Small and medium job shops weld boxes, lids and frames from sheet metal in batches too short for a fixed machine. They need a floor-standing, six-axis robot arm for fibre laser welding with filler wire. It is sold through integrators, who set it beside a work table and connect their own control cabinet and 2 kW laser unit.

The arm must run round the lid of a box without stopping to unwind, and serve tables on both sides. The laser's lines are one armoured fibre of 6 mm, two water hoses of 6 mm, a gas hose of 4 mm and a cable of about 5 mm. They may not be cut or joined on the way to the welding head. The shop air carries spatter and fume.

This is a middle-priced product: cost matters, but accuracy and uptime come first. The maker is a general machine works. The volume doesn't pay for permanent moulds or press tools, and fitters assemble the arm with hand tools and a bench press.

| Target or limit | Value |
|---|---|
| Yearly volume | 300 |
| Payload at the tool flange | 6 kg |
| Reach, first axis to wrist centre | 1459 mm |
| Seams 750 to 950 mm above the floor, worked from above | out to 1.2 m from the first axis |
| Swing about the first axis | at least 300° |
| Roll of the tool | at least 360° |
| Speed, first three axes / wrist axes | at least 180 / 350°/s |
| Repeatability | ±0.1 mm |
| Print on the floor | at most 500 × 500 mm |
| Mass with stand and welding gear | at most 260 kg |
| Supply | 200 V three-phase, 1.5 kW average |
| Surroundings | 0 to 45 °C, indoors |
| Tool face | ISO 9409-1-50-4-M6 |
| Loss of power | every axis holds |
| End of travel | hard stops on the first three axes |

---

### What a stretched arm asks of its joints

I number the axes J1 to J6 from the floor up. The worst hold is the arm stretched level. I allow 20 kg for the lower arm, 17 for the elbow, 5 for the wire feeder and its bracket, 7 for the forearm, 2 for the wrist and 6 for the tool. J2 then holds 9.81 × (20 × 0.30 + 17 × 0.68 + 5 × 0.73 + 7 × 1.10 + 2 × 1.35 + 6 × 1.50) = 400 N m. J3 holds about 110 N m. A 6 kg tool centred 100 mm beyond the flange puts about 13 N m on J5, the wrist's own weight included. Centred 100 mm beside the last axis instead, it puts 6 N m on J6.

About J1 the same masses make some 53 kg m². At 220°/s that is ½ × 53 × 3.84² = 390 J, which the end stop must absorb.

### Link lengths and the height of the stand

The shoulder stands 150 mm ahead of J1. The lower arm is 630 mm long, and the forearm's axis lies 110 mm above J3 with the wrist centre 670 mm along it. Reach is 150 + 630 + √(110² + 670²) = 1459 mm.

With the last axis upright and the focus 375 mm below the flange, a seam at 950 mm puts the wrist centre at 1430 mm. Bolted straight to the floor, the arm has its shoulder at 410 mm and reaches only 0.97 m out. A 500 mm pedestal lifts the shoulder to 910 mm and gives 1.35 m.

Hard acceleration at J2 puts about 3 kN m on the pedestal. Its 241.3 mm square tube with a 7.94 mm wall tilts by 0.1 mrad, or 0.15 mm at full reach. A 120 mm tube with an 8 mm wall would give about nine times that. So stiffness sets the column; its stress is under 6 MPa. The 12.7 mm floor plate bends too, as its anchors stand 67 mm outside the tube. That tilt may be the larger, and must be worked out before the plate's thickness is settled.

### One-sided lower arm

A lower arm held between two bearings needs a second bearing and a wider turret. Cycloidal reducers bring main bearings that carry the tilting load, so the arm bolts to one side only. The elbow brings the forearm back to the middle plane. The left side stays free for the J2 and J3 motors, which come out with the arm in place. It must be propped first, since its brakes go with them.

### Laser lines outside, wrist wiring inside

A hollow wrist would hide the laser lines. Packed together they measure about 15 mm. The J4 tube has a bore of 16 mm, and the wrist's own wiring must pass there too. Larger hollow units at three axes would make a heavy wrist, so the lines run outside, in one piece from laser unit to head, in a 28.3 mm conduit. It is clamped on the lower arm and slides through an eye above the forearm. A swivel cuff on the head holds it lengthwise and lets it turn, so only the loose lines inside twist. The price is a loop that can snag. That stays open: the loop must be tried over the whole travel, and the eye moved if it catches.

The head leans 20° so that its focus lies on J6. Rolling the tool then turns the wire round the weld without moving the weld.

### Six drives

| Axis | Ratio | Hold / rated / peak, N m | Motor at full speed |
|---|---|---|---|
| J1 | 104.6 | 0 / 410 / 1200 | 3840 of 5000 rpm |
| J2 | 121 | 400 / 550 / 1500 | 4030 of 5000 |
| J3 | 126 | 110 / 240 / 610 | 4620 of 5000 |
| J4 | 87 | 13 / 18 / 54 | 5950 of 6000 |
| J5 | 80 | 13 / 15 / 29 | 5470 of 6000 |
| J6 | 50 | 6 / 10 / 23 | 5080 of 6000 |

J2 needs no balancer. J1 could have its motor on the axis, but then the wiring would have to loop round the turret through 340°. I use a hollow reducer with the motor beside it, on a 28 to 90 tooth gear pair, and lead the harness up a 35 mm bore.

Cycloidal reducers suit the shock loads of the first three axes; strain wave units keep the wrist small and add no backlash of their own. The J5 and J6 motors lie across the forearm, 225 and 139.5 mm behind the wrist centre, and drive by toothed belts. J6 continues through a cross shaft and two mitre gears, so turning J5 also turns J6, and the controller must compensate.

### Iron below the shoulder, aluminium above

The base is grey iron and the turret ductile iron: they move little or not at all, and their mass is cheap stiffness. Lower arm, elbow, fork and wrist body are A356 castings, bought in the T6 condition. In iron with the same walls, an estimated 23 kg of aluminium would become 61 kg. J2 would hold some 610 N m, above its rating, and the whole would weigh 255 to 270 kg, which leaves little or nothing of the limit.

All these are sand castings, because wooden patterns suit 300 a year and dies don't. That asks for draft, walls of about 9 mm and 3 mm of stock on machined faces. The lower arm's waist is about 105 × 90 mm with 9 mm walls. As a square box it sees 17 MPa at J2's peak torque; its rounded corners add a little.

Gears and shafts are turned steel, most covers and the feeder's bracket are laser-cut sheet, and the pedestal is welded and then ground on top. Motors, reducers, bearings, belts, seals, feeder and laser head are bought.

### Stops and brakes

J2 and J3 stop on 20 mm steel pins in polyurethane sleeves, 1.5° past their travel. On J1 a bare pin meets a steel finger at ±172.8°. The drive's peak puts 1200 / 0.123 = 9.8 kN on that finger, which should spring back from 11 kN. A full-speed run-on bends it, and it is replaced with the turret in place.

Every joint's motor has a spring-applied brake. J2's holds 12 × 121 = 1450 N m against 400. The brakes of J5 and J6 act through their belts, so a broken belt releases that axis. The manual therefore has both belts changed every 4000 hours of running, and at least every two years; I chose that life with no test behind it, so the belts must first outlast it on a rig. It also has the head propped before anyone works under it or takes a belt off.

### Wiring that twists

The arm's harness gets 380 mm of free length through J1: 170° / 0.38 m = 447° a metre. The wrist's gets 360 mm through J4, or 417° a metre. Both run as loose wires and thin encoder cables in a braid, because a jacketed cable of that size bears less. I estimate a limit of 470° a metre for the thickest encoder cable, so the margin is thin. The cable's maker must confirm that limit, or the free lengths must grow.

### Building and servicing it

The pedestal is anchored first. The turret is joined to the base on the bench, and the pair is set on two pins. J1's motor, the mast for the harness, J2, the lower arm and the elbow follow. The J4 gear unit is built on the bench and slid into the elbow. A long driver reaches the fork's four screws through holes that are plugged afterwards. Then come wrist, belts, harnesses and covers, and last the feeder, head and conduit. Belts are tensioned at slotted motor plates, and a gauge pin or key resets each axis to zero.

### Check against the brief

- **Volume, 300 a year:** suits patterns and cut sheet; not costed, which is still to be done before release.
- **Payload, 6 kg:** met for holding, with the tool's centre up to 100 mm beyond the flange or 100 mm beside J6. The head with its mounts weighs about 3 kg.
- **Reach:** met, 1459 mm.
- **Seams out to 1.2 m:** met with the present adapter, 1.35 m at the highest seam. A head hung 260 mm lower would only just get there, at 0.15 + √(1.309² − 0.78²) = 1.20 m, so this must be checked again once the longer adapter's length is known.
- **Swing and roll:** swing met, 340°; roll missed. J6 turns 400°, but with the tool upright under a nearly level forearm, the head's conduit strikes the forearm over part of the roll. Before the arm is sold its head must hang lower, on a longer adapter, until the conduit clears the forearm all the way round. The length has to be worked out and tried: it costs some reach and adds to J5's load, and J5 must still hold the head level within its rated 15 N m. The model still has the present, shorter adapter.
- **Speed:** met, 200°/s at the slowest main axis and 410°/s at the slowest wrist axis. J4's motor is then almost at its limit.
- **Repeatability:** to be tested.
- **Floor print:** met, 450 × 450 mm. The connectors overhang it behind, 500 mm up.
- **Mass:** met on estimates. The budget is 217 kg; a count by links gives 231 kg. The first arm must be weighed.
- **Supply:** 200 V met. The average power is to be tested, since J2 alone can draw 400 × 3.5 = 1.4 kW while lifting.
- **0 to 45 °C:** to be tested, with the grease and NBR seals.
- **Spatter and fume:** not shown. A steel shield stands upright above the J2 motor but doesn't enclose it, seals close the gear rooms and the fork's covers sit on liquid gasket. How these and the conduit last must be tried beside a weld.
- **Tool face:** met, four M6 on 50 mm.
- **Hold without power:** met by brake torque, except after a belt breaks.
- **Hard stops:** fitted on all three axes; their run-on is to be tested. J2 brings about ½ × 38 × 3.49² = 230 J, and what the sleeves can absorb has to be calculated first.

The least certain point is the laser conduit. If its lines share the twist over all 4.1 m, they see about 93° a metre. Friction in the bends may concentrate it, so this is tried on the first arm. Between eye and head the conduit is drawn with bends of about 70 mm radius. The fibre's maker hasn't yet said what bend and twist it bears; if it needs a wider bend, the loop must grow.

design.py (build123d, millimetres) builds the pieces and their assembly, and ends with product, the parts list, where each made piece names the folder of its shop programs. Its other words: bodies: what moves as one, the first standing still; joins: how the copies of a body hold; joints: a tree, each at 0 in the pose drawn; couples: gears, screws, belts and cables; cables: drawn only; order: each copy with the way it comes from, and how far; show: about six seconds of the product at work; stands: false if it is held, hung or bolted down; mounted: what a wall, door or bench holds; yearly: how many are made in a year; spec: the ratings, loads, sizes and flows of such a product; drives: what moves each axis; tools: tool points with their payload; harnesses: wires and cables with their ends, holds and runs, cut to length; tolerances: datums, sizes and fits that matter, by piece. Part 1 of 6:

FILE: design.py
"""Six-axis laser welding arm on its pedestal: reach 1459 mm, payload 6 kg."""

import math
from bisect import bisect
from functools import cache
from itertools import accumulate
from typing import NamedTuple

from build123d import *

# Each link has its own frame on its axis: x forward, y to the robot's left, z up with the lower arm upright and the forearm level.


def ring(pcd, count, start=0.0, at=(0, 0)):
    """Points on a bolt circle."""
    turns = [math.radians(start + 360 * k / count) for k in range(count)]
    return tuple((at[0] + pcd / 2 * math.cos(a), at[1] + pcd / 2 * math.sin(a)) for a in turns)


def grid(xs, ys):
    return tuple((x, y) for x in xs for y in ys)


def polar(radius, angle):
    return ring(2 * radius, 1, angle)[0]


# ---- Axes
PEDESTAL_H = 500
SHOULDER_X, SHOULDER_Z = 150, 410
LOWER_ARM_L = 630
ELBOW_RISE = 110
FOREARM_L = 670
FLANGE_X = 105
POSE = {"J1": 1.5, "J2": 49, "J3": -10, "J4": 0, "J5": 64, "J6": 30}
TRAVEL = {"J1": (-170, 170), "J2": (-90, 155), "J3": (-150, 85), "J4": (-150, 150), "J5": (-120, 120), "J6": (-200, 200)}
SPEED = {"J1": 220, "J2": 200, "J3": 220, "J4": 410, "J5": 410, "J6": 610}  # degrees a second

# ---- Shop standards
PITCH = {3: 0.5, 4: 0.7, 5: 0.8, 6: 1, 8: 1.25, 10: 1.5, 12: 1.75, 16: 2}
CLEARANCE = {3: 3.4, 4: 4.5, 5: 5.5, 6: 6.6, 8: 9, 10: 11, 16: 18}
CAP_HEAD = {3: (5.5, 2.5), 4: (7, 3), 5: (8.5, 4), 6: (10, 5), 8: (13, 6), 10: (16, 8), 16: (24, 14)}  # ISO 4762: head, key
STOCK = 3  # machining allowance on castings
DRAFT = 2
LEAD_IN = 0.5
RAMP = 1 / math.tan(math.radians(20))  # length to height of the lead-in for a radial O-ring or a seal's lip
PLAY = 0.04  # taken off a spigot; also added to the two large J1 seats, which the mill holds less closely
CLOSE_PLAY = 0.01  # taken off a spigot that centres a gear or a wave generator
SEAT_GRIP = 0.02  # taken off a bearing's N6 seat
JOURNAL_GRIP = 0.009  # added to a bearing's journal
RING_PLAY = 0.1  # of a retaining ring in its groove
SHEET, SHEET_R = 3.04, 4
THIN_SHEET, THIN_SHEET_R = 1.9, 2.5
PLATE, PLATE_R = 4.76, 5
HEAVY_PLATE, HEAVY_PLATE_R = 6.35, 7
K_FACTOR = 0.43
GREASE_PORT = (10, 1)  # M10 x 1
DOWEL, SMALL_DOWEL, FOOT_DOWEL = (6, 12), (4, 10), (10, 30)  # ISO 2338: diameter, length
DIAMOND_PLAY, DIAMOND_PRESS = 0.03, 0.02  # over a diamond pin's lands (e7), and on its shank (r6)
MARK_W, ZERO_PIN_D = 5, 6  # at an axis's zero a gauge key enters the marks of both its links, or a gauge pin their holes


# ---- End stops
class Stop(NamedTuple):
    """A tough steel pin in a polyurethane sleeve. behind: degrees off the lower arm's line; out: how far the pin stands out."""
    radius: float
    behind: float
    pin: float
    length: float
    sleeve: float
    out: float


J2_STOP, J3_STOP = Stop(135, 10, 20, 70, 50, 26), Stop(118, 4, 20, 70, 50, 26)
OVERRUN = 1.5  # degrees from the ends of J2's and J3's travel to their lugs
STOP_LUG_T, STOP_SEAT, STOP_ROOM = 32, 1, 3
# J1: the same pin, bare, stands in the turret and meets a tapered finger on the base at 172.8 degrees. The finger springs back from 11 kN, which is more than the drive's peak gives.
# From 17 kN it bends, and takes a run-on at full speed (390 J) in 20 mm, at about the reducer's shock torque. It is changed from outside, with the turret in place.
J1_STOP_R, FINGER_Z, FINGER_T = 123, 96, 25.4
FINGER_EDGE = ((-114, 4.5), (-187, 11.25), (-187, 67), (-230, 67))
FINGER_SCREWS, FINGER_SCREW_SEAT, FINGER_BOSS_D, FINGER_BOSS_Z = grid([-208], (-45, 45)), 8.4, 40, 52
FINGER_BAYS, FINGER_FLOOR, FINGER_TILT = (((-250, -178), (-75, 75)), ((-200, -120), (-42, 42))), 92, 12

# ---- Pedestal
FLOOR_PLATE_W, FLOOR_PLATE_T, FLOOR_PLATE_R = 450, 12.7, 30
ANCHORS, ANCHOR_HOLE = grid((-188, 188), (-188, 188)), 20
COLUMN_W, COLUMN_WALL, COLUMN_R = 241.3, 7.94, 16
TOP_PLATE_W, TOP_PLATE_STOCK, TOP_PLATE_T, TOP_PLATE_R = 296, 19.05, 18.6, 18
VENT_D = 60
COLUMN_H = PEDESTAL_H - FLOOR_PLATE_T - TOP_PLATE_T


# ---- Bought drives
# Frames, outer diameters, ratings and masses follow the catalogues; the reducers' spigots, lengths and bolt circles are estimates
class Servo(NamedTuple):
    frame: float
    flange: float
    pcd: float
    screw: int
    pilot: float
    pilot_h: float
    length: float
    cap: float
    shaft: float
    shaft_l: float
    key: float

    @property
    def large(self):
        return self.frame > 60


class Cycloidal(NamedTuple):
    od: float
    pilot: float
    front: float
    case_holes: tuple
    case_screw: int
    carrier: float
    face: float
    carrier_holes: tuple
    carrier_screw: int
    bore: float
    ratio: float


J1_MOTOR = Servo(110, 12, 130, 8, 95, 5, 185, 32, 19, 35, 6)
J2_MOTOR = Servo(130, 14, 145, 8, 110, 5, 156, 30, 22, 35, 6)
J3_MOTOR = Servo(80, 8, 90, 6, 70, 3, 150, 30, 19, 35, 6)
WRIST_MOTOR = Servo(40, 5, 46, 4, 30, 2.5, 92, 22, 8, 12, 2)
SHAFT_SHOULDER = 7  # the input gear seats this far from the motor's face
# Each 8 mm shaft drives its hub by a key to DIN 6885; an M3 end screw and its washer clamp the hub against a shoulder
KEY_L, KEY_SEAT, KEY_LAND, SMALL_KEYWAY_R = 8, 1.2, 0.75, 5
END_WASHER, END_GAP, END_ROOM_D, SMALL_END_THREAD, HUB_D = (3.2, 11, 1.5), 0.5, 11.5, 7, 11
SOCKET_H, WRIST_SOCKET_H, WRIST_SOCKET_W = 16, 9, 24
J2_GEAR = Cycloidal(183, 156, 40, ring(170, 16, 11.25), 6, 130, 52, ring(100, 12, 15), 10, 40, 121)
J3_GEAR = Cycloidal(133, 112, 36, ring(123, 12, 15), 5, 92, 46, ring(68, 9), 8, 28, 126)
CASE_BACK, CASE_FLANGE = 16, 14
O_RING, O_RING_GROOVE = 2, 1.5
MOTOR_RING, MOTOR_RING_GROOVE = 1.5, 1.15
FACE_GROOVE_W, PILOT_LAND = 2.4, 2
J1_RATIO, J4_RATIO, J5_RATIO, J6_RATIO = 32.54, 50, 80, 50

# ---- Base and J1
FOOT_W, FOOT_T, FOOT_R = 300, 20, 20
FOOT_HOLES = grid((-130, 130), (-130, 130))
FOOT_PINS = ((132, 90), (-132, -90))
BASE_H, BASE_W, BASE_WALL = 120, 294, 9
BOX_X, BOX_W, BOX_H = -300, 212, 112
WINDOW_W = 168
BOX_SCREWS = grid((-94, 94), (24, 88))
BASE_MOUNT_X, MOUNT_H = -175, 9
DECK_UNDER, DECK_TOP = 64, 80
J1_CARRIER_D, J1_PILOT_D, J1_FLANGE_D, J1_FLANGE_T, J1_LENGTH = 176, 186, 222, 23, 66
J1_CARRIER_BORE, J1_CARRIER_HOLES, J1_CASE_HOLES = 48, ring(140, 12, 15), ring(204, 12)
J1_MODULE, J1_PINION_TEETH, J1_WHEEL_TEETH, J1_FACE, J1_MESH_Z = 1.5, 28, 90, 12, 149
J1_MOTOR_TURN = 135
J1_MOTOR_AT = polar(J1_MODULE * (J1_PINION_TEETH + J1_WHEEL_TEETH) / 2, J1_MOTOR_TURN)
J1_TUBE_D, J1_TUBE_BORE, J1_TUBE_SEAT, J1_TUBE_COLLAR, J1_TUBE_END = 42, 35, 44, 50, 193
J1_BEARING, J1_BEARING_Z = (55, 72, 9), 165  # a 6811, pressed onto the centre gear; its outer ring slides into the turret
J1_SEAL, J1_SEAL_Z = (J1_TUBE_D, 55, 7), 178
HOLD_DOWN_D, BASE_HOLD_DOWNS, TURRET_HOLD_DOWNS = 8, ring(198, 4, 45), tuple(polar(124, angle) for angle in (45, 180, 252))  # they hold the castings on the mill, and are plugged afterwards
DRAIN_D, DRAIN_Z, GUTTER, GUTTER_Z = 12, 83, ((0, 106), (0, 126)), 76  # the reducer's well drains through the left wall
WEEP_SLOTS, WEEP_SECTION, WEEP_HOLE = (((0, 128), (0, 152)), ((-128, 0), (-154, 0))), (10, 3), (-262, 0)  # the wiring room drains under the foot, the connector box through its floor
J1_CARRIER_PIN = (70, 0)
ZERO_PLATE, ZERO_PLATE_X, ZERO_PLATE_Z = (24, 22), 143.5, 109
ZERO_PLATE_SCREWS, ZERO_NOTCH, J1_MARK = ((-7, -5), (7, -5)), 7, ((143, 0), (160, 0))
CONNECTORS = {"power": (-29, 81), "encoder": (-29, 30)}  # their levers point away from each other
CONNECTOR_PITCH, CONNECTOR_ROWS, CONNECTOR_CUTOUT = {"power": 103, "encoder": 83}, 32, {"power": (82, 35), "encoder": (60, 35)}  # housing sizes 16B and 10B
BATTERY_Y, BATTERY_WINDOW, BATTERY_SCREWS = 59, (48, 72), ((0, -41.5), (0, 41.5))
PLATE_EARTH, BASE_EARTH, BASE_EARTH_DEPTH, EARTH_LUG = (24, 30), (-72, 24), 36, 0.8
EARTH_WASHER = (5.3, 10, 0.6)  # DIN 6798 A
BOARD_W, BOARD_H, BOARD_T, BOARD_UP, BOARD_LIFT = 44, 40, 1.6, 13, 6
BOARD_HOLES = grid((-17.5, 17.5), (-15.5, 15.5))
PACK_UP, PACK_SCREWS = -22, ((-19, 0), (19, 0))

# ---- Turret and J2
TURRET_UNDER, TURRET_DECK, TURRET_RIM_R = 125, 195, 157
RING_R, RING_Y = 104, -85
GEAR_SEAT_Y = RING_Y + CASE_FLANGE
J2_MOTOR_Y = -41
# height, back, front, right, left, fullness left and right, parting
TURRET_ROWS = ((132, -146, 146, -146, 146, (2.3, 2), 0), (200, -146, 147, -141, 146, (2.6, 2), 0), (240, -130, 158, -108, 141, (2.6, 2.2), 0),
               (275, -98, 180, -89, 131, (2.5, 3), 0), (312, -55, 206, -88, 112, (2.5, 5), 0), (360, 8, 236, -87, 90, (3, 6), 0),
               (410, 54, 248, -84, 70, (3, 6), 0))
WELL_ROWS = ((TURRET_DECK + STOCK, -135, 134, -126, 134, (2.6, 2), 0), (240, -118, 145, -91, 129, (2.6, 2.2), 0), (275, -86, 165, -70, 119, (2.5, 3), 0),
             (312, -45, 190, -54, 99, (2.5, 4), 0), (345, -5, 212, -40, 84, (3, 4), 0))
APRON_EDGE = ((-36, 445), (-22, 405), (10, 364), (70, 314), (115, 293), (170, 283))  # y, z
UPRIGHT_BACK = ((-30, TURRET_DECK + STOCK), (-8, 232), (22, 320), (42, SHOULDER_Z))  # x, z
LUGS, LUG_D, LUG_Y = ((70, 152), (70, 246), (-70, 152)), 30, 168  # x, z
TRANSPORT_LUGS = LUGS[::2]  # these stand on both sides, tapped M12 for the transport brackets
TOOLING_HOLES = (LUGS[1], (42, 332), (92, 310))  # x, z
J2_MARK = ((97.5, 0), (108, 0))
SHIELD_X, SHIELD_Z, SHIELD_SIZE, SHIELD_SKIRT = 118, 515, (160, 128), 25
SHIELD_SCREWS, SHIELD_TAB = ((140, -50), (162, -50)), 40
SERVICE_PAD, SERVICE_PAD_D = (-98, -78), 124
TURRET_CLAMP_AT = (-72, -90)
SERVICE_SCREWS = ((-109, -74), (-94, -60))
J1_PORTS, J2_VENT = ((-35.5, 0), (22, 66)), (0, -72.5)  # J1's grease goes in over the sealed bearing, down the centre gear and up through the reducer to the open port
FILTER_SCREWS, FILTER_THREAD = ((-13, 0), (13, 0)), 40
FILTER_AT, FILTER_D, FILTER_H = (-205, -66), 44, 118
# The harness leaves J1 in a closed mast, which gives it 380 mm to twist in, and branches in the junction box on top
MAST_D, MAST_WALL, MAST_L, MAST_LEAN, MAST_TURN = 38.1, 3.175, 190, 10, 232  # it leans clear of the J1 motor and the J2 stop
MAST_FOOT_D, MAST_FOOT_T, MAST_SCREWS, MAST_RING = 56, 7.94, grid((-46, -24), [-59]), 47
MAST_PAD, MAST_PAD_D = (-43, -49), 72
JUNCTION, JUNCTION_WALL, JUNCTION_H, JUNCTION_PITCH, JUNCTION_TIE_Z = (101.6, 50.8), 6.35, 72, 50.8, 20
JUNCTION_OUTLETS = {"J1 motor": ("back", 0, 48), "J1 encoder": ("back", 0, 22), "J2 motor": ("left", -8, 48), "J2 encoder": ("left", -26, 18)}  # wall, x, z
OUTLET_THREAD, SMALL_CONDUIT_D = (12, 1.5), 11.4
LID_SCREWS = grid((-32, 32), ((JUNCTION_WALL - JUNCTION[1]) / 2, (JUNCTION[1] - JUNCTION_WALL) / 2))

# ---- Lower arm: x along it, y backward, z outward from its inner face
ARM_Y = -93
HUB_R, HEAD_R = 96, 76
ARM_ROWS = ((-HUB_R, -96, 96, 0, 92, 6, 44), (45, -80, 106, 0, 92, 6, 44), (105, -24, 120, 0, 92, 5.5, 44), (170, 20, 134, 0, 91, 5, 44),
            (245, 37, 142, 0, 90, 5, 44), (330, 35, 141, 0, 89, 5, 44), (410, 22, 130, 0, 87, 5, 44), (480, 1, 114, 0, 85, 5, 44),
            (545, -36, 96, 0, 82, 5.5, 44), (595, -68, 83, 0, 80, 6, 44), (LOWER_ARM_L + HEAD_R, -76, 76, 0, 80, 6, 44))
ARM_WALL, ARM_ROOM = 9, ARM_ROWS[1:-1]
ARM_WEB, ARM_POCKETS = 18, (122, 88)
CORE_HOLES, CORE_HOLE_D, PLUG_FACE = ((215, 86), (440, 70)), 45, 2
CARRIER_PINS, ARM_MARKS = ((34, 0), (-38, 0)), (((0, -86.5), (0, -98)), ((0, 72), (0, 84)))
HUB_COVER_DS, HUB_COVER_RIM, HUB_RECESS = (157, 122), 5.5, 4
ARM_CLAMPS, ARM_PAD_Z = ((228, 87), (358, 87)), 94
CONDUIT_D = 28.3
CLAMP_W, CLAMP_H, CLAMP_L, CLAMP_PITCH = 59, 42, 30, 40  # DIN 3015-1 block clamp, group 4
CLAMP_SCREWS = ring(CLAMP_PITCH, 2)
CLAMP_SLEEVE = (6.4, 9.5)  # steel sleeves carry the screws' preload past the plastic
RIB_D, RIB_W, RIB_PITCH = 27.5, 1.5, 5.5  # ribs that lie in the conduit's ring grooves
DATUM_PAD, DATUM_PAD_W, DATUM_SEAT = (283, 32), 46, (18, 4)
COVER_OVERHANG = 20

# ---- Elbow, J3 and J4
DRUM_R, J3_MOTOR_Y = 80, 62
BARREL_R, BARREL_BACK, BARREL_FRONT = 78, -62, 150
BARREL_WALL, BARREL_MOUTH = 8, 124
TAIL_R, TAIL_X, TAIL_MOUTH, TAIL_PCD = 61, 10, 92, 107
CASE_SCREWS, ELBOW_COVER_SCREWS = ring(139, 8, 22.5), ring(TAIL_PCD, 4)
PLATFORM_Z, PLATFORM_SCREWS = 194, grid((20, 120), (-28, 28))
INLET_X, INLET_THREAD = 95, (25, 1.5)
J3_MARK = ((-73, 0), (-84, 0))
J3_SEAL, J3_GREASE_D, J3_WALL_Y, J3_VENT = (28, 47, 7), 88, (-42, -30), (-77, -48)  # a wall and a seal keep the grease in the reducer
J3_BEARING, J3_BEARING_Y, J3_HUB_D, J3_HUB_Y = (30, 47, 9), -21, 66, -16  # a 6906 in the seal's bore centres the long input gear on the reducer
GUARD_W, GUARD_R, GUARD_GAP, GUARD_H = 44, 26, 68, 108
GROMMET_AT, GROMMET_HOLE, GROMMET_SLOT = (-28, -18), 14, 9
J4_SEAT_X, J4_NOSE_X = 188, 202
J4_RIM_X, J4_WEB_X, J4_BACK_X = 140, 143, 145.5
J4_OD, J4_FLANGE_T, J4_BODY, J4_DEPTH, J4_FACE, J4_INPUT, J4_BORE, J4_OUTPUT_D, J4_INPUT_D = 95, 8, 74, 25.5, 19, 31.5, 21, 62, 34  # hollow unit 20
J4_FLANGE_HOLES, J4_OUTPUT_HOLES, J4_INPUT_HOLES = ring(84, 12), ring(46, 8), ring(27.5, 6)
J4_MODULE, J4_PINION_TEETH, J4_WHEEL_TEETH, J4_WHEEL_T = 1, 27, 47, 8  # the pinion passes the motor's pilot bore
J4_MOTOR_AT = (0, J4_MODULE * (J4_PINION_TEETH + J4_WHEEL_TEETH) / 2)
J4_PLATE_D, J4_PLATE_T, J4_PLATE_SCREWS = 122, 11.5, ring(104, 4, 45)  # so thick that its threads are blind
BONDED_SEAL = (4.5, 7, 1)  # under the flange's screws
J4_TUBE_D, J4_TUBE_SEAT, J4_TUBE_BORE, J4_TUBE_END = 20, 21, 16, 222
J4_SEAL, J4_SEAL_X, J4_LAND_D, J4_OUTPUT_RING, J4_PORT_X = (J4_TUBE_D, 30, 7), 209.5, 114, 34, 160
J4_MARKS = ((0, 54), (0, 66)), ((0, 42.5), (0, 50))  # in the gear case and in the neck
J4_POST_R, POST_H = 13, 134  # the post gives the harness 360 mm along J4 to twist in
POST_W, POST_TIP_W, POST_FOOT, POST_HOLES, POST_TIE = 24, 14, 30, grid([-21], (-5, 5)), 10

# ---- Forearm
NECK_X, FORK_X = J4_SEAT_X + J4_FACE, 320
NECK_ROOT_D, NECK_D, NECK_END_D = 92, 76, 86
NECK_BORE, NECK_SPIGOT, NECK_SPIGOT_L, NECK_WEB, NECK_SCREWS, NECK_PIN = 54, 80, 5, 12, grid((-20, 20), (-27, 27)), (0, 33.5)
BACK_FACE_D, BACK_FACE_X, ACCESS_THREAD = 50, 336, (12, 1.5)
FORK_OUTLINE = ((FORK_X - STOCK, 46), (450, 49), (570, 48), (FOREARM_L, 45))  # x, half height
FORK_Y, FORK_CROWN, SLOT_X, SLOT_Y = 44, 3.5, 598, 34.5
BAY_X, BAY_Y, BAY_Z, BAY_WINDOW_Z = (338, 588), 35, 42, 30
COVER_X, COVER_TAIL = 334, 2.2  # its tail slopes so much more gently than its sides
COVER_LEVELS = ((0, 0.5), (8, 1.2), (14, 3), (18.5, 7), (21, 13), (22.5, 24))  # height, set in from the fork's outline
COVER_ROOM_LEVELS = ((0, 4.5), (7, 5.2), (12.5, 7), (16, 10.5), (17.7, 15), (18.6, 24))
COVER_SCREWS, COVER_SCREW_SEAT = grid((392, 488, 584), (-38, 38)), 10
PULLEY_TEETH, BELT_PITCH, BELT_W, PULLEY_Y, PULLEY_W = 36, 3, 6, 52, 9.4
BELT_LENGTH = {"J5": 558, "J6": 387}
BELT_SPAN = {axis: (length - PULLEY_TEETH * BELT_PITCH) / 2 for axis, length in BELT_LENGTH.items()}
PULLEY_R = PULLEY_TEETH * BELT_PITCH / (2 * math.pi) - 0.38
MOTOR_PLATE, MOTOR_PLATE_SCREWS, MOTOR_PLATE_SLOT = (54, 83), grid((-16, 16), (-35, 35)), 4
FORK_MOUNT_X, FORK_MOUNT_SEAT = 372, 48

# ---- Wrist
WRIST_R, WRIST_Y, NOSE_R, NOSE_X = 44, 32.5, 31.5, 62
FLAT_UNIT_D, FLAT_UNIT_L, FLAT_OUTPUT_D = 62, 28, 40  # flat unit 17
J5_OUTPUT_HOLES, J5_OUTPUT_PIN, J6_OUTPUT_HOLES = ring(26, 6, 30), (-13, 0), ring(22, 6, 30)
J5_PIN_GRIP, J5_PIN_PLAY = 0.01, 0.03  # the m6 dowel is pressed into the wrist body, and slides in the output's hole, ordered to E7
J5_RING, J5_RING_T = (16, 33), 1.21
J5_ZERO_PIN, J6_MARK = (0, 33), ((0, 29.5), (0, 36))  # J6's gauge key bridges the reducer
GEAR_ROOM_D, WRIST_PORT_Y = 39, -8
J5_FLANGE_D, J5_FLANGE_T, J5_FLANGE_HOLES = 78, 4, ring(70, 8, 22.5)
J5_OUTPUT_Y = FORK_Y + J5_FLANGE_T - FLAT_UNIT_L
J5_BEARING, SHAFT_BEARING = (30, 42, 7), (8, 19, 6)  # 6806 and 698
J5_BEARING_AT, SNAP_RING = 18, (43.2, 2.3, 1.5)  # SB 42: groove, radial width, thickness
J5_SEAL, SHAFT_SEAL, SHAFT_SEAL_AT = (32, 42, 4), (12, 19, 5), 32.5  # lip seals and O-rings close the gear room
J5_OUTPUT_RING, J6_OUTPUT_RING, J6_CASE_RING, J6_CASE_RING_X = 34, 12, 45.5, 55
J6_SPIGOT, J6_SPIGOT_L, J6_HOLES = 48, 10, ring(55, 8, 22.5)
WRIST_WEB = 4
# Cartridge and gear shaft, measured from the wrist centre
CARTRIDGE_NOSE, CARTRIDGE_D, CARTRIDGE_FLANGE_D, CARTRIDGE_FLANGE_T, CARTRIDGE_SCREWS = 17.5, 33, 46.5, 4, ring(40, 4, 45)
CARTRIDGE_FLOAT = 0.6  # in the fork's cheek: the wrist's bearing centres the cartridge before its screws are tightened
SHAFT_BEARINGS_AT, SHAFT_ENDS = (25, 39), (10.5, FORK_Y + WRIST_MOTOR.shaft_l)
CIRCLIP = (20, 2.2, 1)  # DIN 472, bore 19: groove, radial width, thickness
MITRE_MODULE, MITRE_TEETH, MITRE_FACE, MITRE_BACK = 1, 20, 4.3, 22
# Tool flange to ISO 9409-1-50-4-M6
TOOL_FLANGE_D, TOOL_PILOT, TOOL_SCREWS, TOOL_PIN, TOOL_PIN_D = 63, 31.5, ring(50, 4, 45), (0, 25), 6

# ---- Process gear
ADAPTER_T, BRACKET_T = 18, 12.7
BRACKET_OUTLINE = ((-30, 0), (96, 0), (52, 125), (-2, 125))  # outward, down from the adapter
BRACKET_SCREWS, BRACKET_PINS = ((-8, 0), (8, 0)), ((-22, 0), (22, 0))
TIP_X, HEAD_TILT = 375, 20
HEAD_SCREWS, HEAD_PINS = ((-54, 268), (-54, 318)), ((-43, 262), (-43, 325))
NOZZLE_L, NOZZLE_D, TUBE_D, TUBE_END, NOZZLE_THREAD, TUBE_THREAD = 34, 15, 19.05, 150, (12, 1), (16, 1)
STAND_OFF = 6  # from the focus to the nozzle's tip, so that the wire passes under it
SPANNER_W, TUBE_FLATS, NOZZLE_FLATS = 8, (17, 138), (13, 28)  # across the flats, and where
HEAD_TOP = 460
GUIDE_TILT, GUIDE_D, GUIDE_ENDS, GUIDE_GRIP = 40, 6.35, (14, 110), (62, 78)
GUIDE_CLAMP_Z, GUIDE_CLAMP_W, GUIDE_CLAMP_END = (54, 70), 30, 16
GAS_Z, GAS_GROOVE_D, GAS_GROOVE_W = sum(GUIDE_CLAMP_Z) / 2, 16, 5
FEEDER_X, FEEDER_H, FEEDER_FOOT, WIRE_Z = (22, 178), 118, 6, 84
STRUT_Y, STRUT_FOOT, STRUT_TOP, SADDLE_Z, SADDLE_END = -60, (128, 190), (262, 300), 418, 362
SADDLE_W, SADDLE_CLAMP_X = 66, 332


# ======== Modelling helpers

def section(x, y0, y1, z0, z1, n, mid, slope, side):
    """The outline across X at x: y0 to y1 wide at height mid, z0 to z1 high. n: 2 an ellipse, 3 full, 6 nearly square; (above, below) if they differ. Both halves lean in from mid by slope, the draft."""
    y, half, edges = (y0 + y1) / 2, (y1 - y0) / 2, []
    for high, power in zip((z1 - mid, z0 - mid), n if isinstance(n, tuple) else (n, n)):
        if abs(high) < 1e-6:
            edges.append(Edge.make_line((x, y1, mid), (x, y0, mid)))
            continue
        lean = min(slope * abs(high), 0.6 * half)
        turns = [k * math.pi / 400 for k in range(401)]
        rise = [abs(math.sin(t)) ** (2 / power) if 0 < k < 400 else 0 for k, t in enumerate(turns)]
        fine = [Vector(x, y + (half - lean * r) * math.copysign(abs(math.cos(t)) ** (2 / power), math.cos(t)), mid + high * r) for t, r in zip(turns, rise)]
        run = [0, *accumulate((b - a).length for a, b in zip(fine, fine[1:]))]
        spots = [(bisect(run, s := run[-1] * k / 12) - 1, s) for k in range(1, 12)]
        points = [fine[0], *(fine[i] + (fine[i + 1] - fine[i]) * ((s - run[i]) / (run[i + 1] - run[i])) for i, s in spots), fine[-1]]
        ways = [Vector(0, -lean, way * high).normalized() * (run[-1] / 12) for way in (1, -1)]
        edges.append(Edge.make_spline(points, ways, parameters=list(range(13)), scale=False))
    return Wire([edges[side < 0], Edge.make_line((x, y0, mid), (x, y1, mid))] if side else edges)


def rounded(s, depth, how):
    """Rows that close the end s over depth: a "dome", a barrel about "y" or "z" (which narrows at its tip, for draft), or "flat" with an edge of that radius."""
    x, y0, y1, z0, z1, n, mid = s
    y, out = (y0 + y1) / 2, []
    for f in (0.12, 0.2, 0.3, 0.4, 0.5, 0.6, 0.7, 0.8, 0.87, 0.93, 0.97, 0.99, 1):
        fy, fz = {"dome": (f, f), "y": (1, f), "z": (f, 1 - (1 - f) ** 4 * 1.3), "flat": (1, 1)}[how]
        edge = abs(depth) * (1 - f) * (how == "flat")
        out.append((x + depth * (1 - math.sqrt(1 - f * f)), y + (y0 - y) * fy + edge, y + (y1 - y) * fy - edge, mid + (z0 - mid) * fz + edge, mid + (z1 - mid) * fz - edge, n, mid))
    return out


def even(rows):
    """Rows at even steps, on curves that pass through the given ones and never overshoot them: a loft through uneven sections bulges."""
    flat = [(*r[:5], *(r[5] if isinstance(r[5], tuple) else (r[5], r[5])), r[6]) for r in rows]
    steps = [math.hypot(b[0] - a[0], max(abs(v - u) for u, v in zip(a[1:5], b[1:5]))) for a, b in zip(flat, flat[1:])]
    rates = [[(v - u) / h for u, v in zip(a, b)] for a, b, h in zip(flat, flat[1:], steps)]
    slopes = [rates[0], *([2 * p * q / (p + q) if p * q > 0 else 0 for p, q in zip(a, b)] for a, b in zip(rates, rates[1:])), rates[-1]]
    out, count = [], min(max(round(sum(steps) / 15), 20), 40)
    for i in range(count):
        s, k = i * sum(steps) / (count - 1), 0
        while k < len(steps) - 1 and s > steps[k]:
            s, k = s - steps[k], k + 1
        t, h = s / steps[k], steps[k]
        r = [(1 + 2 * t) * (1 - t) ** 2 * a + t * (1 - t) ** 2 * h * p + t * t * (3 - 2 * t) * b + t * t * (t - 1) * h * q for a, b, p, q in zip(flat[k], flat[k + 1], slopes[k], slopes[k + 1])]
        out.append((*r[:5], (r[5], r[6]), r[7]))
    return out


def laid(rows, wall, start, end, past):
    rows = [(*r[:5], r[5] if len(r) > 5 else 2.5, r[6] if len(r) > 6 else (r[3] + r[4]) / 2) for r in rows]
    if wall:
        slope = lambda k, i: (rows[min(k + 1, len(rows) - 1)][i] - rows[max(k - 1, 0)][i]) / (rows[min(k + 1, len(rows) - 1)][0] - rows[max(k - 1, 0)][0])
        rows = [(r[0], *(r[i] + wall * math.hypot(1, slope(k, i)) * (1 if i % 2 else -1) for i in range(1, 5)), *r[5:]) for k, r in enumerate(rows)]
    for way, how in ((1, start), (-1, end)):
        first, rest = (rows[0], rows[1:]) if way > 0 else (rows[-1], rows[-2::-1])
        first = (first[0] + way * (wall if how else -past * bool(wall)), *first[1:])
        rows = ((rounded(first, way * max(how[0] - wall, 1), how[1]) if how else [first]) + rest)[::way]
    return even(rows)


def body(rows, wall=0.0, start=None, end=None, side=0, past=1.0, draft=1.5, at=Plane.XY):
    """A smooth solid along X through rows (x, y0, y1, z0, z1, n, mid); n and mid may be left off; mid = z0 (a flat bottom) is for solid bodies with square or dome ends only.
    start, end: (depth, "dome", "y", "z" or "flat") closes that end inside the first or last x, round or with an edge radius, and the next row lies further in than depth; None cuts it square and leaves it open.
    With wall: the room inside, which runs past an open end. side: 1 or -1 gives only what lies above or below mid; a room then reaches 1 past it, so that a half shell is the one less the other. at: where X, Y and Z lie."""
    rows = [(*r[:6], r[6] - side * bool(wall)) for r in laid(rows, wall, start, end, past)]
    near = [(rows[max(k - 1, 0)], rows[min(k + 1, len(rows) - 1)]) for k in range(len(rows))]
    steep = [min(math.hypot(1, max(abs(b[1] - a[1]), abs(b[2] - a[2])) / (b[0] - a[0])), 4) for a, b in near]
    return Solid.make_loft([at * section(*r, math.tan(math.radians(draft)) * s, side) for r, s in zip(rows, steep)])


def seen_from(side, level, at=(0, 0, 0)):
    """The plane of a face that looks to that side, at that coordinate."""
    normal, x_dir = {"top": ((0, 0, 1), (1, 0, 0)), "bottom": ((0, 0, -1), (1, 0, 0)), "left": ((0, 1, 0), (1, 0, 0)),
                     "right": ((0, -1, 0), (1, 0, 0)), "front": ((1, 0, 0), (0, 1, 0)), "back": ((-1, 0, 0), (0, -1, 0))}[side]
    return Plane([level if n else a for n, a in zip(normal, at)], x_dir, normal)


def flipped(points):
    return tuple((x, -y) for x, y in points)


def shifted(points, by):
    return tuple((x + by[0], y + by[1]) for x, y in points)


class Flat(NamedTuple):
    """A faced plane: nothing stays above it."""
    name: str
    top: float = 0


class Seat(NamedTuple):
    """A round pocket, bore or spot face. over: how far above top it is cleared; rough: the hole that is there before; fit: bored, with a lead-in; ramp: how far a 20 degree lead-in for an O-ring opens it, a side."""
    name: str
    d: float
    depth: float
    top: float = 0
    over: float = 0
    rough: float = 0
    fit: bool = False
    at: tuple = ((0, 0),)
    ramp: float = 0


class Drilled(NamedTuple):
    name: str
    at: tuple
    d: float
    depth: float
    top: float = 0
    reamed: bool = False
    angle: float = 140


class Tapped(NamedTuple):
    """Threads, drilled three pitches deeper than they are cut."""
    name: str
    at: tuple
    d: float
    depth: float
    top: float = 0
    fine: float = 0

    @property
    def pitch(self):
        return self.fine or PITCH[self.d]


class Slot(NamedTuple):
    """A straight milled slot, round about its two end points."""
    name: str
    at: tuple
    w: float
    depth: float
    top: float = 0


class BackFace(NamedTuple):
    """Round faces on the far side of a wall, which a disc cutter reaches through the bore at the origin."""
    name: str
    at: tuple
    d: float
    depth: float
    top: float = 0


class Undercut(NamedTuple):
    """A groove in the bore at the origin, or a face behind it, round which a disc cutter runs."""
    name: str
    bore: float
    d: float
    depth: float
    top: float = 0
    at: tuple = ((0, 0),)


class FaceGroove(NamedTuple):
    """A ring groove for an O-ring; d: its middle."""
    name: str
    d: float
    w: float = FACE_GROOVE_W
    depth: float = MOTOR_RING_GROOVE
    top: float = 0
    at: tuple = ((0, 0),)


def turned(profile):
    """The solid of revolution about z of a closed (diameter, z) profile."""
    return Solid.revolve(Face(Wire.make_polygon([(d / 2, 0, z) for d, z in profile])), 360, Axis.Z)


def cutter(cut):
    """What one machining feature takes away, about z."""
    floor, point = cut.top - cut.depth, math.tan(math.radians(20)) / 2
    if isinstance(cut, Seat):
        high, mouth = cut.top + cut.over + 0.01, cut.d + 2 * (cut.ramp or LEAD_IN)
        rim = [(cut.d, cut.top - (RAMP * cut.ramp or LEAD_IN)), (mouth, cut.top), (mouth, high)] if cut.fit else [(cut.d, high)]
        return turned([(0, floor), (cut.d, floor), *rim, (0, high)])
    if isinstance(cut, FaceGroove):
        return turned([(cut.d - cut.w, floor), (cut.d + cut.w, floor), (cut.d + cut.w, cut.top + 1), (cut.d - cut.w, cut.top + 1)])
    if isinstance(cut, (BackFace, Undercut)):
        return Pos(0, 0, floor) * Solid.make_cylinder(cut.d / 2, cut.depth)
    if isinstance(cut, Drilled):
        return turned([(0, floor - cut.d / 2 / math.tan(math.radians(cut.angle / 2))), (cut.d, floor), (cut.d, cut.top + 1), (0, cut.top + 1)])
    core, end = round(cut.d - cut.pitch + 0.01, 1), floor - 3 * cut.pitch
    return turned([(0, end - point * core), (core, end), (core, floor), (cut.d, floor), (cut.d, cut.top + 1), (0, cut.top + 1)])


def machine(setups):
    """Cuts the features of each set-up, (plane, features), from the part that is being built."""
    for plane, cuts in setups.values():
        for cut in cuts:
            if isinstance(cut, Flat):
                add(plane * Pos(-1000, -1000, cut.top) * Solid.make_box(2000, 2000, 200), mode=Mode.SUBTRACT, clean=False)
            elif isinstance(cut, Slot):
                outline = Face(Wire([Edge.make_line(*cut.at)]).offset_2d(cut.w / 2))
                add(plane * Pos(0, 0, cut.top - cut.depth) * Solid.extrude(outline, (0, 0, cut.depth + 0.5)), mode=Mode.SUBTRACT, clean=False)
            else:
                tool = cutter(cut)
                add([plane * Pos(*spot) * Rot(0, 0, 17) * tool for spot in cut.at], mode=Mode.SUBTRACT, clean=False)


class Turning(NamedTuple):
    """Outside and bore of a turned piece as (diameter, z), both with z rising."""
    outside: tuple
    inside: tuple = ()
    edge: float = LEAD_IN

    def contours(self):
        """Outside and bore with their square outer edges chamfered."""
        def broken(line, way):
            line = [(line[0][0] - way * 9, line[0][1]), *line, (line[-1][0] - way * 9, line[-1][1])]
            out = []
            for (d0, z0), (d, z), (d1, z1) in zip(line, line[1:], line[2:]):
                if z0 == z and d1 == d and way * (d - d0) > 3 * self.edge:
                    out += [(d - way * 2 * self.edge, z), (d, z + self.edge)]
                elif z1 == z and d0 == d and way * (d - d1) > 3 * self.edge:
                    out += [(d, z - self.edge), (d - way * 2 * self.edge, z)]
                else:
                    out.append((d, z))
            return out
        return broken(self.outside, 1), broken(self.inside, -1) if self.inside else []


def turn(shape, plane=Plane.XY):
    """Revolves a Turning about the plane's normal, into the part that is being built."""
    outside, inside = shape.contours()
    inside = inside or [(0, outside[0][1]), (0, outside[-1][1])]
    revolve(plane * Face(Wire.make_polygon([(d / 2, 0, z) for d, z in outside + inside[::-1]])), Axis(plane.origin, plane.z_dir))


def rod(d, z0, z1, at=((0, 0),), plane=Plane.XY, mode=Mode.ADD):
    """Cylinders along the plane's normal, into the part that is being built."""
    add([plane * Pos(x, y, z0) * Solid.make_cylinder(d / 2, z1 - z0) for x, y in at], mode=mode)


def bore(d, z0, z1, at=((0, 0),), plane=Plane.XY):
    rod(d, z0, z1, at, plane, Mode.SUBTRACT)


def block(xs, ys, zs, r=0.0, mode=Mode.ADD):
    """A box between those limits with edges of radius r, into the part that is being built."""
    box = Pos(xs[0], ys[0], zs[0]) * Solid.make_box(xs[1] - xs[0], ys[1] - ys[0], zs[1] - zs[0])
    add(box.fillet(r, box.edges()) if r else box, mode=mode)


def boss(plane, d, height, at=((0, 0),), r=3.0, draft=DRAFT):
    """Cast bosses that stand on the plane: d across at the top, with draft and a rounded edge."""
    cone = Solid.make_cone(d / 2 + height * math.tan(math.radians(draft)), d / 2, height)
    cone = cone.fillet(r, [cone.edges().sort_by(Axis.Z)[-1]]) if r else cone
    return [plane * Pos(x, y) * cone for x, y in at]


def pad(plane, xs, ys, height, corner=6.0, r=0.0, draft=DRAFT):
    """A cast block that stands on the plane between those limits, and narrows by its draft."""
    def level(z):
        inset = z * math.tan(math.radians(draft))
        outline = Wire.make_rect(xs[1] - xs[0] - 2 * inset, ys[1] - ys[0] - 2 * inset)
        return Pos(sum(xs) / 2, sum(ys) / 2, z) * Face(outline).fillet_2d(max(corner - inset, 2), outline.vertices()).outer_wire()
    solid = Solid.make_loft([level(0), level(height)], ruled=True)
    return plane * (solid.fillet(r, solid.edges().group_by(Axis.Z)[-1]) if r else solid)


class Bend(NamedTuple):
    """A bend along y of a flat blank, from x = start on; a positive angle folds up. span: the stretch of y that folds."""
    start: float
    angle: float
    radius: float
    span: tuple = (-999, 999)

    def allowance(self, t):
        return math.radians(abs(self.angle)) * (self.radius + (K_FACTOR if self.radius <= 3 * t else 0.5) * t)


class Blank(NamedTuple):
    """A sheet metal piece: flat pattern, thickness and bends."""
    flat: Sketch
    t: float
    bends: tuple = ()


def bends_along(t, start, *steps):
    """Bends from steps of (angle, radius, straight that follows), and the x at which the strip ends."""
    bends = []
    for angle, radius, straight in steps:
        bends.append(Bend(start, angle, radius))
        start += bends[-1].allowance(t) + straight
    return tuple(bends), start


def fold(blank):
    """Extrudes a Blank and folds it, into the part that is being built."""
    rest, place, parts = Solid.extrude(blank.flat.face(), (0, 0, blank.t)), Location(), []
    for bend in blank.bends:
        past = lambda x: Pos(x, bend.span[0], -1) * Solid.make_box(2000, bend.span[1] - bend.span[0], blank.t + 2)
        flap, length = Compound((rest & past(bend.start)).solids()), bend.allowance(blank.t)
        centre = Vector(bend.start, 0, blank.t + bend.radius if bend.angle > 0 else -bend.radius)
        knees = [Solid.revolve(face, abs(bend.angle), Axis(centre, (0, -bend.angle, 0))) for face in flap.faces().filter_by(Axis.X).group_by(Axis.X)[0]]
        parts += [place * solid for solid in (*(rest - past(bend.start)).solids(), *knees)]
        rest = Compound((flap & past(bend.start + length)).solids())
        place = place * Pos(centre) * Rot(0, -bend.angle, 0) * Pos(-centre) * Pos(-length, 0, 0)
    add([*parts, *(place * solid for solid in rest.solids())])


def spur_outline(module, teeth, backlash):
    """A 20 degree involute gear's section, with a tooth on +x; the teeth stand a little proud of the blank."""
    pitch, pressure = module * teeth / 2, math.radians(20)
    base, tip, root = pitch * math.cos(pressure), pitch + 1.1 * module, pitch - 1.25 * module
    involute = lambda a: math.tan(a) - a
    half = lambda r: (math.pi * module / 2 - backlash) / (2 * pitch) + involute(pressure) - involute(math.acos(min(base / r, 1)))
    radii = [root + (tip - root) * k / 5 for k in range(6)]
    spot = lambda k, way, r: Vector(*polar(r, 360 * k / teeth + way * math.degrees(half(r))))
    edges = []
    for k in range(teeth):
        edges += [Edge.make_spline([spot(k, -1, r) for r in radii]), Edge.make_line(spot(k, -1, tip), spot(k, 1, tip)),
                  Edge.make_spline([spot(k, 1, r) for r in radii[::-1]]), Edge.make_line(spot(k, 1, root), spot(k + 1, -1, root))]
    return Face(Wire(edges))


# ======== Castings: each as it leaves the sand, then its machining

LEFT, RIGHT = seen_from("left", 0), seen_from("right", 0)
RING_LAND = 3  # from a carrier's bore to its O-ring


def carrier_groove(carrier_bore, **where):
    """For the O-ring that keeps the grease from a carrier's screw holes"""
    return Seat("carrier seal", carrier_bore + 2 * (RING_LAND + O_RING), O_RING_GROOVE, **where)


def motor_groove(servo, **where):
    """For the O-ring round a motor's pilot"""
    return Seat("motor seal", servo.pilot + 2.8 * MOTOR_RING, MOTOR_RING_GROOVE, **where)


def face_ring(servo):
    """The O-ring of a motor with a short pilot lies in a groove of its own, so that all of the pilot bears"""
    return servo.pilot + 2 * PILOT_LAND


def dowel_holes(at, dowel=DOWEL, **where):
    """Reamed holes that take half a dowel each"""
    return Drilled("dowels", tuple(at), dowel[0], dowel[1] / 2 + 1.5, reamed=True, **where)


def stop_seat(stop, **where):
    return Seat("stop pin", stop.pin, stop.length - stop.out, fit=True, **where)


# Where the lower arm's pins meet their lugs, in degrees above forward
J2_STOP_TURNS = (90 + J2_STOP.behind - TRAVEL["J2"][1] - OVERRUN, 90 + J2_STOP.behind - TRAVEL["J2"][0] + OVERRUN)
J3_STOP_TURNS = (TRAVEL["J3"][0] - OVERRUN - J3_STOP.behind - 90, TRAVEL["J3"][1] + OVERRUN - J3_STOP.behind - 90)
STOP_TIP_Y = ARM_Y - STOP_SEAT + J2_STOP.out


def stop_lugs(stop, turns, centre=(0, 0, 0)):
    """The two cast lugs whose faces the sleeve meets square on"""
    face = stop.sleeve / 2 + STOP_TIP_Y * math.tan(math.radians(DRAFT))
    return [pad(seen_from("right", 0, centre).location * Rot(0, 0, turn), (stop.radius - 45, stop.radius + 14), sorted((side * face, side * (face + STOP_LUG_T))), STOCK - RING_Y, 8)
            for turn, side in zip(turns, (-1, 1))]


def stop_room(stop, turns, centre=(0, 0, 0), wall=0):
    """Room for the sleeve before its lugs"""
    return boss(seen_from("left", 2 * RING_Y, centre), stop.sleeve + 2 * (STOP_ROOM + wall), STOP_TIP_Y + STOP_ROOM + wall - 2 * RING_Y,
                flipped(polar(stop.radius, turn) for turn in turns), r=2 + wall)

@cache
def base_outside():
    with BuildPart() as base:
        floor = Plane.XY.offset(-STOCK)
        add(pad(floor, (-FOOT_W / 2, FOOT_W / 2), (-FOOT_W / 2, FOOT_W / 2), FOOT_T + STOCK + 1.5, FOOT_R, 3))
        with BuildSketch(floor):
            RectangleRounded(BASE_W + 2, BASE_W + 2, 50)
        with BuildSketch(Plane.XY.offset(BASE_H)):
            RectangleRounded(BASE_W - 4, BASE_W - 4, 132)
        loft()
        add(pad(floor, (BOX_X - 2 * STOCK, -60), (-BOX_W / 2 - 3, BOX_W / 2 + 3), BOX_H + STOCK, 12, 7))
        # scallops for the foot bolts
        scallop = Solid.make_cone(23, 27, BASE_H)
        add([Pos(x, y, FOOT_T + 1.5) * scallop for x, y in FOOT_HOLES], mode=Mode.SUBTRACT)
        # well for the reducer
        add(boss(seen_from("bottom", BASE_H + 1), 272, BASE_H + 1 - DECK_TOP - 2 * STOCK, r=1.5), mode=Mode.SUBTRACT)
        # bay and pads for the stop finger
        add([pad(seen_from("bottom", BASE_H + 1), *bay, BASE_H + 1 - FINGER_FLOOR, 10, 3) for bay in FINGER_BAYS], mode=Mode.SUBTRACT)
        add(boss(Plane.XY.offset(FINGER_FLOOR - 1), FINGER_BOSS_D, FINGER_Z + STOCK - FINGER_FLOOR, FINGER_SCREWS, r=1.5))
    return base.part


@cache
def base_core():
    """The room under the deck and in the connector box, with its prints"""
    with BuildPart() as core:
        add(boss(Plane.XY.offset(-STOCK), 266, DECK_UNDER, r=10))
        block((BOX_X + 18, -150), (BASE_WALL - BOX_W / 2, BOX_W / 2 - BASE_WALL), (BASE_WALL - 1, BOX_H - BASE_WALL + 1), 8)
        block((BOX_X - 40, -200), (-WINDOW_W / 2, WINDOW_W / 2), (BASE_WALL + 1, BOX_H - BASE_WALL - 1), 6)
        block((-200, -90), (-65, 65), (BASE_WALL + 1, DECK_UNDER - STOCK - 2), 6)
        # roof and screw bosses under the stop finger
        block((FINGER_BAYS[0][0][0] - BASE_WALL, -130), (-BOX_W, BOX_W), (FINGER_FLOOR - BASE_WALL, BASE_H), 10, mode=Mode.SUBTRACT)
        add(boss(seen_from("bottom", FINGER_FLOOR), FINGER_BOSS_D, FINGER_FLOOR - FINGER_BOSS_Z, FINGER_SCREWS, r=8), mode=Mode.SUBTRACT)
        # boss for the earth screw
        x, y, z = BOX_X + BASE_EARTH_DEPTH, -BASE_EARTH[0], BASE_EARTH[1]
        block((x - 2, x + 16), (y - 11, BOX_W / 2), (0, z + 11), 3, mode=Mode.SUBTRACT)
    return core.part


@cache
def base_casting():
    return base_outside() - base_core()


ZERO_PLATE_SEAT = seen_from("front", ZERO_PLATE_X, (0, 0, ZERO_PLATE_Z))
BASE_CUTS = {
    "hold-downs": (seen_from("top", DECK_TOP + 2 * STOCK), (Drilled("hold-downs", BASE_HOLD_DOWNS, HOLD_DOWN_D, DECK_TOP - DECK_UNDER + 4 * STOCK),)),
    "underside": (seen_from("bottom", 0), (
        Flat("foot"),
        Seat("deck", 170, 0, top=-DECK_UNDER, over=STOCK + 1),
        *(Slot("weep slot", flipped(slot), *WEEP_SECTION) for slot in WEEP_SLOTS),
        Drilled("pilot holes", FOOT_HOLES, HOLD_DOWN_D, FOOT_T + 3),
        dowel_holes(flipped(FOOT_PINS), FOOT_DOWEL),
        Drilled("tie mount and weep hole", ((BASE_MOUNT_X, 0), WEEP_HOLE), CLEARANCE[4], BASE_WALL))),
    "top": (seen_from("top", DECK_TOP), (
        Seat("deck", J1_FLANGE_D, 0, top=STOCK, over=STOCK + 2),
        Seat("carrier seat", J1_CARRIER_D + PLAY, STOCK, top=STOCK, fit=True),
        carrier_groove(J1_CARRIER_BORE),
        Seat("tube seat", J1_TUBE_SEAT, DECK_TOP - DECK_UNDER, top=-O_RING_GROOVE, fit=True),
        Drilled("carrier screws", J1_CARRIER_HOLES, CLEARANCE[10], DECK_TOP - DECK_UNDER + 1),
        Seat("finger pads", FINGER_BOSS_D + 5, 0, top=FINGER_Z - DECK_TOP, over=STOCK, at=FINGER_SCREWS),
        Slot("gutter", GUTTER, DRAIN_D + 2, DECK_TOP + 2 * STOCK - GUTTER_Z, top=2 * STOCK),
        Slot("zero plate seat", grid([ZERO_PLATE_X + 7], (-20, 20)), 14, ZERO_PLATE[1] + 1, top=BASE_H - DECK_TOP),
        dowel_holes([J1_CARRIER_PIN]),
        Tapped("finger screws", FINGER_SCREWS, 16, 30, top=FINGER_Z - DECK_TOP),
        Tapped("plugs", BASE_HOLD_DOWNS, GREASE_PORT[0], 11, top=STOCK, fine=GREASE_PORT[1]))),
    "foot holes": (seen_from("top", FOOT_T), (
        Seat("bolt faces", 36, 0, over=3, at=FOOT_HOLES),
        Drilled("foot holes", FOOT_HOLES, CLEARANCE[16], FOOT_T + 1))),
    "connector face": (seen_from("back", BOX_X), (
        Flat("connector face"),
        Seat("earth face", 13, 0, top=-BASE_EARTH_DEPTH, over=3, at=(BASE_EARTH,)),
        Tapped("earth screw", (BASE_EARTH,), 5, 9, top=-BASE_EARTH_DEPTH),
        Tapped("plate screws", BOX_SCREWS, 5, 10))),
    "drain": (seen_from("left", BASE_W / 2, (0, 0, DRAIN_Z)), (Drilled("drain", ((0, 0),), DRAIN_D, BASE_W / 2 - GUTTER[1][1]),)),
    "zero plate": (ZERO_PLATE_SEAT, (Tapped("zero plate screws", ZERO_PLATE_SCREWS, 3, 9),)),
}


@cache
def make_base():
    with BuildPart() as base:
        add(base_casting())
        machine(BASE_CUTS)
    return base.part


UPRIGHT = Plane((0, 0, 0), x_dir=(0, 0, 1), z_dir=(0, 1, 0))
SHOULDER = (SHOULDER_X, 0, SHOULDER_Z)


@cache
def turret_outside():
    with BuildPart() as turret:
        add(body(TURRET_ROWS, at=UPRIGHT))
        # rim over the base
        with BuildSketch(Plane.XZ):
            with BuildLine():
                Polyline((140, 146), (0, 150), (0, 112), (TURRET_RIM_R, 112), (TURRET_RIM_R, 134))
                RadiusArc((TURRET_RIM_R, 134), (140, 146), -18)
            make_face()
        revolve(axis=Axis.Z)
        # draft on the underside
        with BuildSketch(Plane.YZ):
            Polygon((0, TURRET_UNDER - 5.8), (-160, TURRET_UNDER - 2.2), (-160, 100), (160, 100), (160, TURRET_UNDER - 2.2), align=None)
        extrude(amount=160, both=True, mode=Mode.SUBTRACT)
        # shoulder ring
        add(boss(seen_from("right", 0, SHOULDER), 2 * RING_R - 6, STOCK - RING_Y, r=9))
        add(pad(RIGHT, (126, 176), (490, SHIELD_Z + STOCK + 2), 66, r=3))
        add(stop_room(J2_STOP, J2_STOP_TURNS, SHOULDER), mode=Mode.SUBTRACT)
        add(stop_lugs(J2_STOP, J2_STOP_TURNS, SHOULDER))
        for d, depth in ((J2_GEAR.od, CASE_FLANGE), (J2_GEAR.pilot, CASE_FLANGE + CASE_BACK + 2)):
            add(boss(seen_from("left", RING_Y - 10, SHOULDER), d - 3 * STOCK, 10 + depth - STOCK), mode=Mode.SUBTRACT)
        add(boss(LEFT, LUG_D, LUG_Y + STOCK, flipped(LUGS), r=6))
        add(boss(RIGHT, LUG_D, LUG_Y + STOCK, TRANSPORT_LUGS, r=6))
    return turret.part


@cache
def turret_bay():
    """All that is open round the two motors: behind the upright, above the apron, and the well inside it."""
    with BuildPart() as bay:
        with BuildSketch(Plane.XZ):
            with BuildLine():
                Spline(*UPRIGHT_BACK)
                Polyline(UPRIGHT_BACK[-1], (42, 560), (-190, 560), (-190, TURRET_DECK + STOCK), UPRIGHT_BACK[0])
            make_face()
        extrude(amount=200, both=True)
        add(stop_lugs(J2_STOP, J2_STOP_TURNS, SHOULDER)[1], mode=Mode.SUBTRACT)
        with BuildSketch(Plane.YZ.offset(-100)):
            with BuildLine():
                Spline(*APRON_EDGE)
                Polyline(APRON_EDGE[-1], (200, APRON_EDGE[-1][1]), (200, 560), (APRON_EDGE[0][0], 560), APRON_EDGE[0])
            make_face()
        extrude(amount=400)
        rod(184, 0, 200, plane=seen_from("left", J2_MOTOR_Y + STOCK, SHOULDER))
        add(body(WELL_ROWS, at=UPRIGHT, draft=0))
    return bay.part


@cache
def turret_core():
    """The gear room under the deck"""
    return boss(Plane.XY.offset(90), 142, J1_BEARING_Z - STOCK - 90, r=5)[0] + boss(Plane.XY.offset(90), J1_PILOT_D - 2 * STOCK - 3, 55, r=5)[0]


@cache
def turret_casting():
    return turret_outside() - turret_bay() - turret_core()


J1_TOP = DECK_TOP + J1_LENGTH
TURRET_CLAMP_SCREWS = shifted(CLAMP_SCREWS, TURRET_CLAMP_AT)
J1_TUBE_HOLE = J1_TUBE_D + 3
TURRET_CUTS = {
    "underside": (seen_from("bottom", TURRET_UNDER), (
        Flat("underside"),
        Seat("reducer seat", J1_PILOT_D + PLAY, J1_TOP + 2 - TURRET_UNDER, rough=138, fit=True, ramp=O_RING / 2),
        Seat("gear room", 150, J1_BEARING_Z - J1_TOP - 2, top=TURRET_UNDER - J1_TOP - 2, over=STOCK + 1),
        Seat("bearing seat", J1_BEARING[1], J1_BEARING[2], top=TURRET_UNDER - J1_BEARING_Z, fit=True),
        Seat("bearing relief", 68, 2, top=TURRET_UNDER - J1_BEARING_Z - J1_BEARING[2]),
        Seat("seal seat", J1_SEAL[1], J1_SEAL[2] + 2, top=TURRET_UNDER - J1_SEAL_Z + 2, fit=True),
        Seat("tube hole", J1_TUBE_HOLE, 15, top=TURRET_UNDER - J1_SEAL_Z - J1_SEAL[2]),
        Drilled("hold-downs", flipped(TURRET_HOLD_DOWNS), HOLD_DOWN_D, TURRET_DECK + STOCK - TURRET_UNDER + 0.5),
        stop_seat(J2_STOP, at=((J1_STOP_R, 0),)),
        Tapped("reducer screws", J1_CASE_HOLES, 8, 15))),
    "mast seat": (seen_from("bottom", TURRET_UNDER), (
        Undercut("mast seat", J1_TUBE_HOLE, MAST_FOOT_D + 14, 6, top=TURRET_UNDER - TURRET_DECK),
        Undercut("mast seal", J1_TUBE_HOLE, MAST_RING + 2 * MOTOR_RING, 6, top=TURRET_UNDER - TURRET_DECK + MOTOR_RING_GROOVE),
        Slot("zero mark", J1_MARK, MARK_W, 5))),
    # the deck's pads run into each other and out over its back edge, so that nothing stands on them
    "deck": (seen_from("top", TURRET_DECK), (
        Seat("motor face", 150, 0, over=STOCK + 1, at=(J1_MOTOR_AT,)),
        Seat("service pad", SERVICE_PAD_D, 0, over=STOCK + 1, at=(SERVICE_PAD,)),
        Seat("mast pad", MAST_PAD_D, 0, over=STOCK + 1, at=(MAST_PAD,)),
        Seat("port face", 24, 0, over=STOCK + 1, at=J1_PORTS),
        motor_groove(J1_MOTOR, at=(J1_MOTOR_AT,)),
        Seat("motor pilot", J1_MOTOR.pilot, J1_MOTOR.pilot_h, top=-MOTOR_RING_GROOVE, fit=True, at=(J1_MOTOR_AT,)),
        Seat("pinion room", 52, TURRET_DECK - J1_TOP - 7, top=-J1_MOTOR.pilot_h - 1, at=(J1_MOTOR_AT,)),
        Tapped("motor screws", ring(J1_MOTOR.pcd, 4, J1_MOTOR_TURN + 45, J1_MOTOR_AT), 8, 15),
        Tapped("clamp, service plate and mast", (*TURRET_CLAMP_SCREWS, *SERVICE_SCREWS, *MAST_SCREWS), 6, 16),
        Drilled("grease inlet", J1_PORTS[:1], 9, TURRET_DECK - J1_BEARING_Z - J1_BEARING[2] - 1),
        Drilled("grease way", J1_PORTS[1:], 9, TURRET_DECK - J1_BEARING_Z + 1),
        *(Tapped(name, (at,), GREASE_PORT[0], 11, fine=GREASE_PORT[1]) for name, at in zip(("grease inlet", "grease port"), J1_PORTS)),
        Tapped("plugs", TURRET_HOLD_DOWNS, GREASE_PORT[0], 11, top=STOCK, fine=GREASE_PORT[1]))),
    "right tooling holes": (RIGHT, (Drilled("low hole", TOOLING_HOLES[:1], HOLD_DOWN_D, 42, top=104), Drilled("high hole", TOOLING_HOLES[1:], HOLD_DOWN_D, 62, top=88))),
    "left tooling hole": (seen_from("left", LUG_Y + STOCK), (Drilled("tooling holes", flipped(TOOLING_HOLES[:1]), HOLD_DOWN_D, 62),)),
    "left lugs": (seen_from("left", LUG_Y + STOCK), (Tapped("transport screws", flipped(TRANSPORT_LUGS), 12, 24),)),
    "right lugs": (seen_from("right", -LUG_Y - STOCK), (Tapped("transport screws", TRANSPORT_LUGS, 12, 24),)),
    "reducer side": (seen_from("right", RING_Y, SHOULDER), (
        Seat("ring face", 2 * RING_R + 2, 0, over=STOCK + 4, rough=170),
        Seat("flange room", J2_GEAR.od + 2, CASE_FLANGE, rough=146),
        Seat("motor pilot", J2_MOTOR.pilot, 13, top=-CASE_FLANGE - CASE_BACK - 2, over=STOCK + 0.5, fit=True),
        Seat("reducer seat", J2_GEAR.pilot, CASE_BACK + 2, top=-CASE_FLANGE, rough=108, fit=True, ramp=O_RING / 2),
        Tapped("reducer screws", J2_GEAR.case_holes, 6, 13, top=-CASE_FLANGE),
        Slot("zero mark", J2_MARK, MARK_W, 12))),
    "motor side": (seen_from("left", J2_MOTOR_Y, SHOULDER), (
        Seat("motor face", 176, 0, over=STOCK + 1),
        motor_groove(J2_MOTOR),
        Tapped("motor screws", ring(J2_MOTOR.pcd, 4, 45), 8, 15),
        Tapped("grease vent", (J2_VENT,), GREASE_PORT[0], 14, fine=GREASE_PORT[1]))),
    "shield pad": (seen_from("top", SHIELD_Z), (
        Flat("shield pad"),
        Tapped("shield screws", SHIELD_SCREWS, 5, 10))),
}


@cache
def make_turret():
    with BuildPart() as turret:
        add(turret_casting())
        machine(TURRET_CUTS)
    return turret.part


class ArmEnd(NamedTuple):
    x: float
    gear: Cycloidal
    pocket: float
    height: float
    cover: float
    pin: tuple
    mark: tuple

    @property
    def floor(self):
        """How deep the carrier's face lies in the arm."""
        return ARM_Y - GEAR_SEAT_Y + self.gear.face

    @property
    def cover_screws(self):
        return ring(self.cover - 2 * HUB_COVER_RIM, 4, 45)


ARM_ENDS = tuple(map(ArmEnd, (0, LOWER_ARM_L), (J2_GEAR, J3_GEAR), ARM_POCKETS, (ARM_ROWS[0][4], ARM_ROWS[-1][4]), HUB_COVER_DS, CARRIER_PINS, ARM_MARKS))
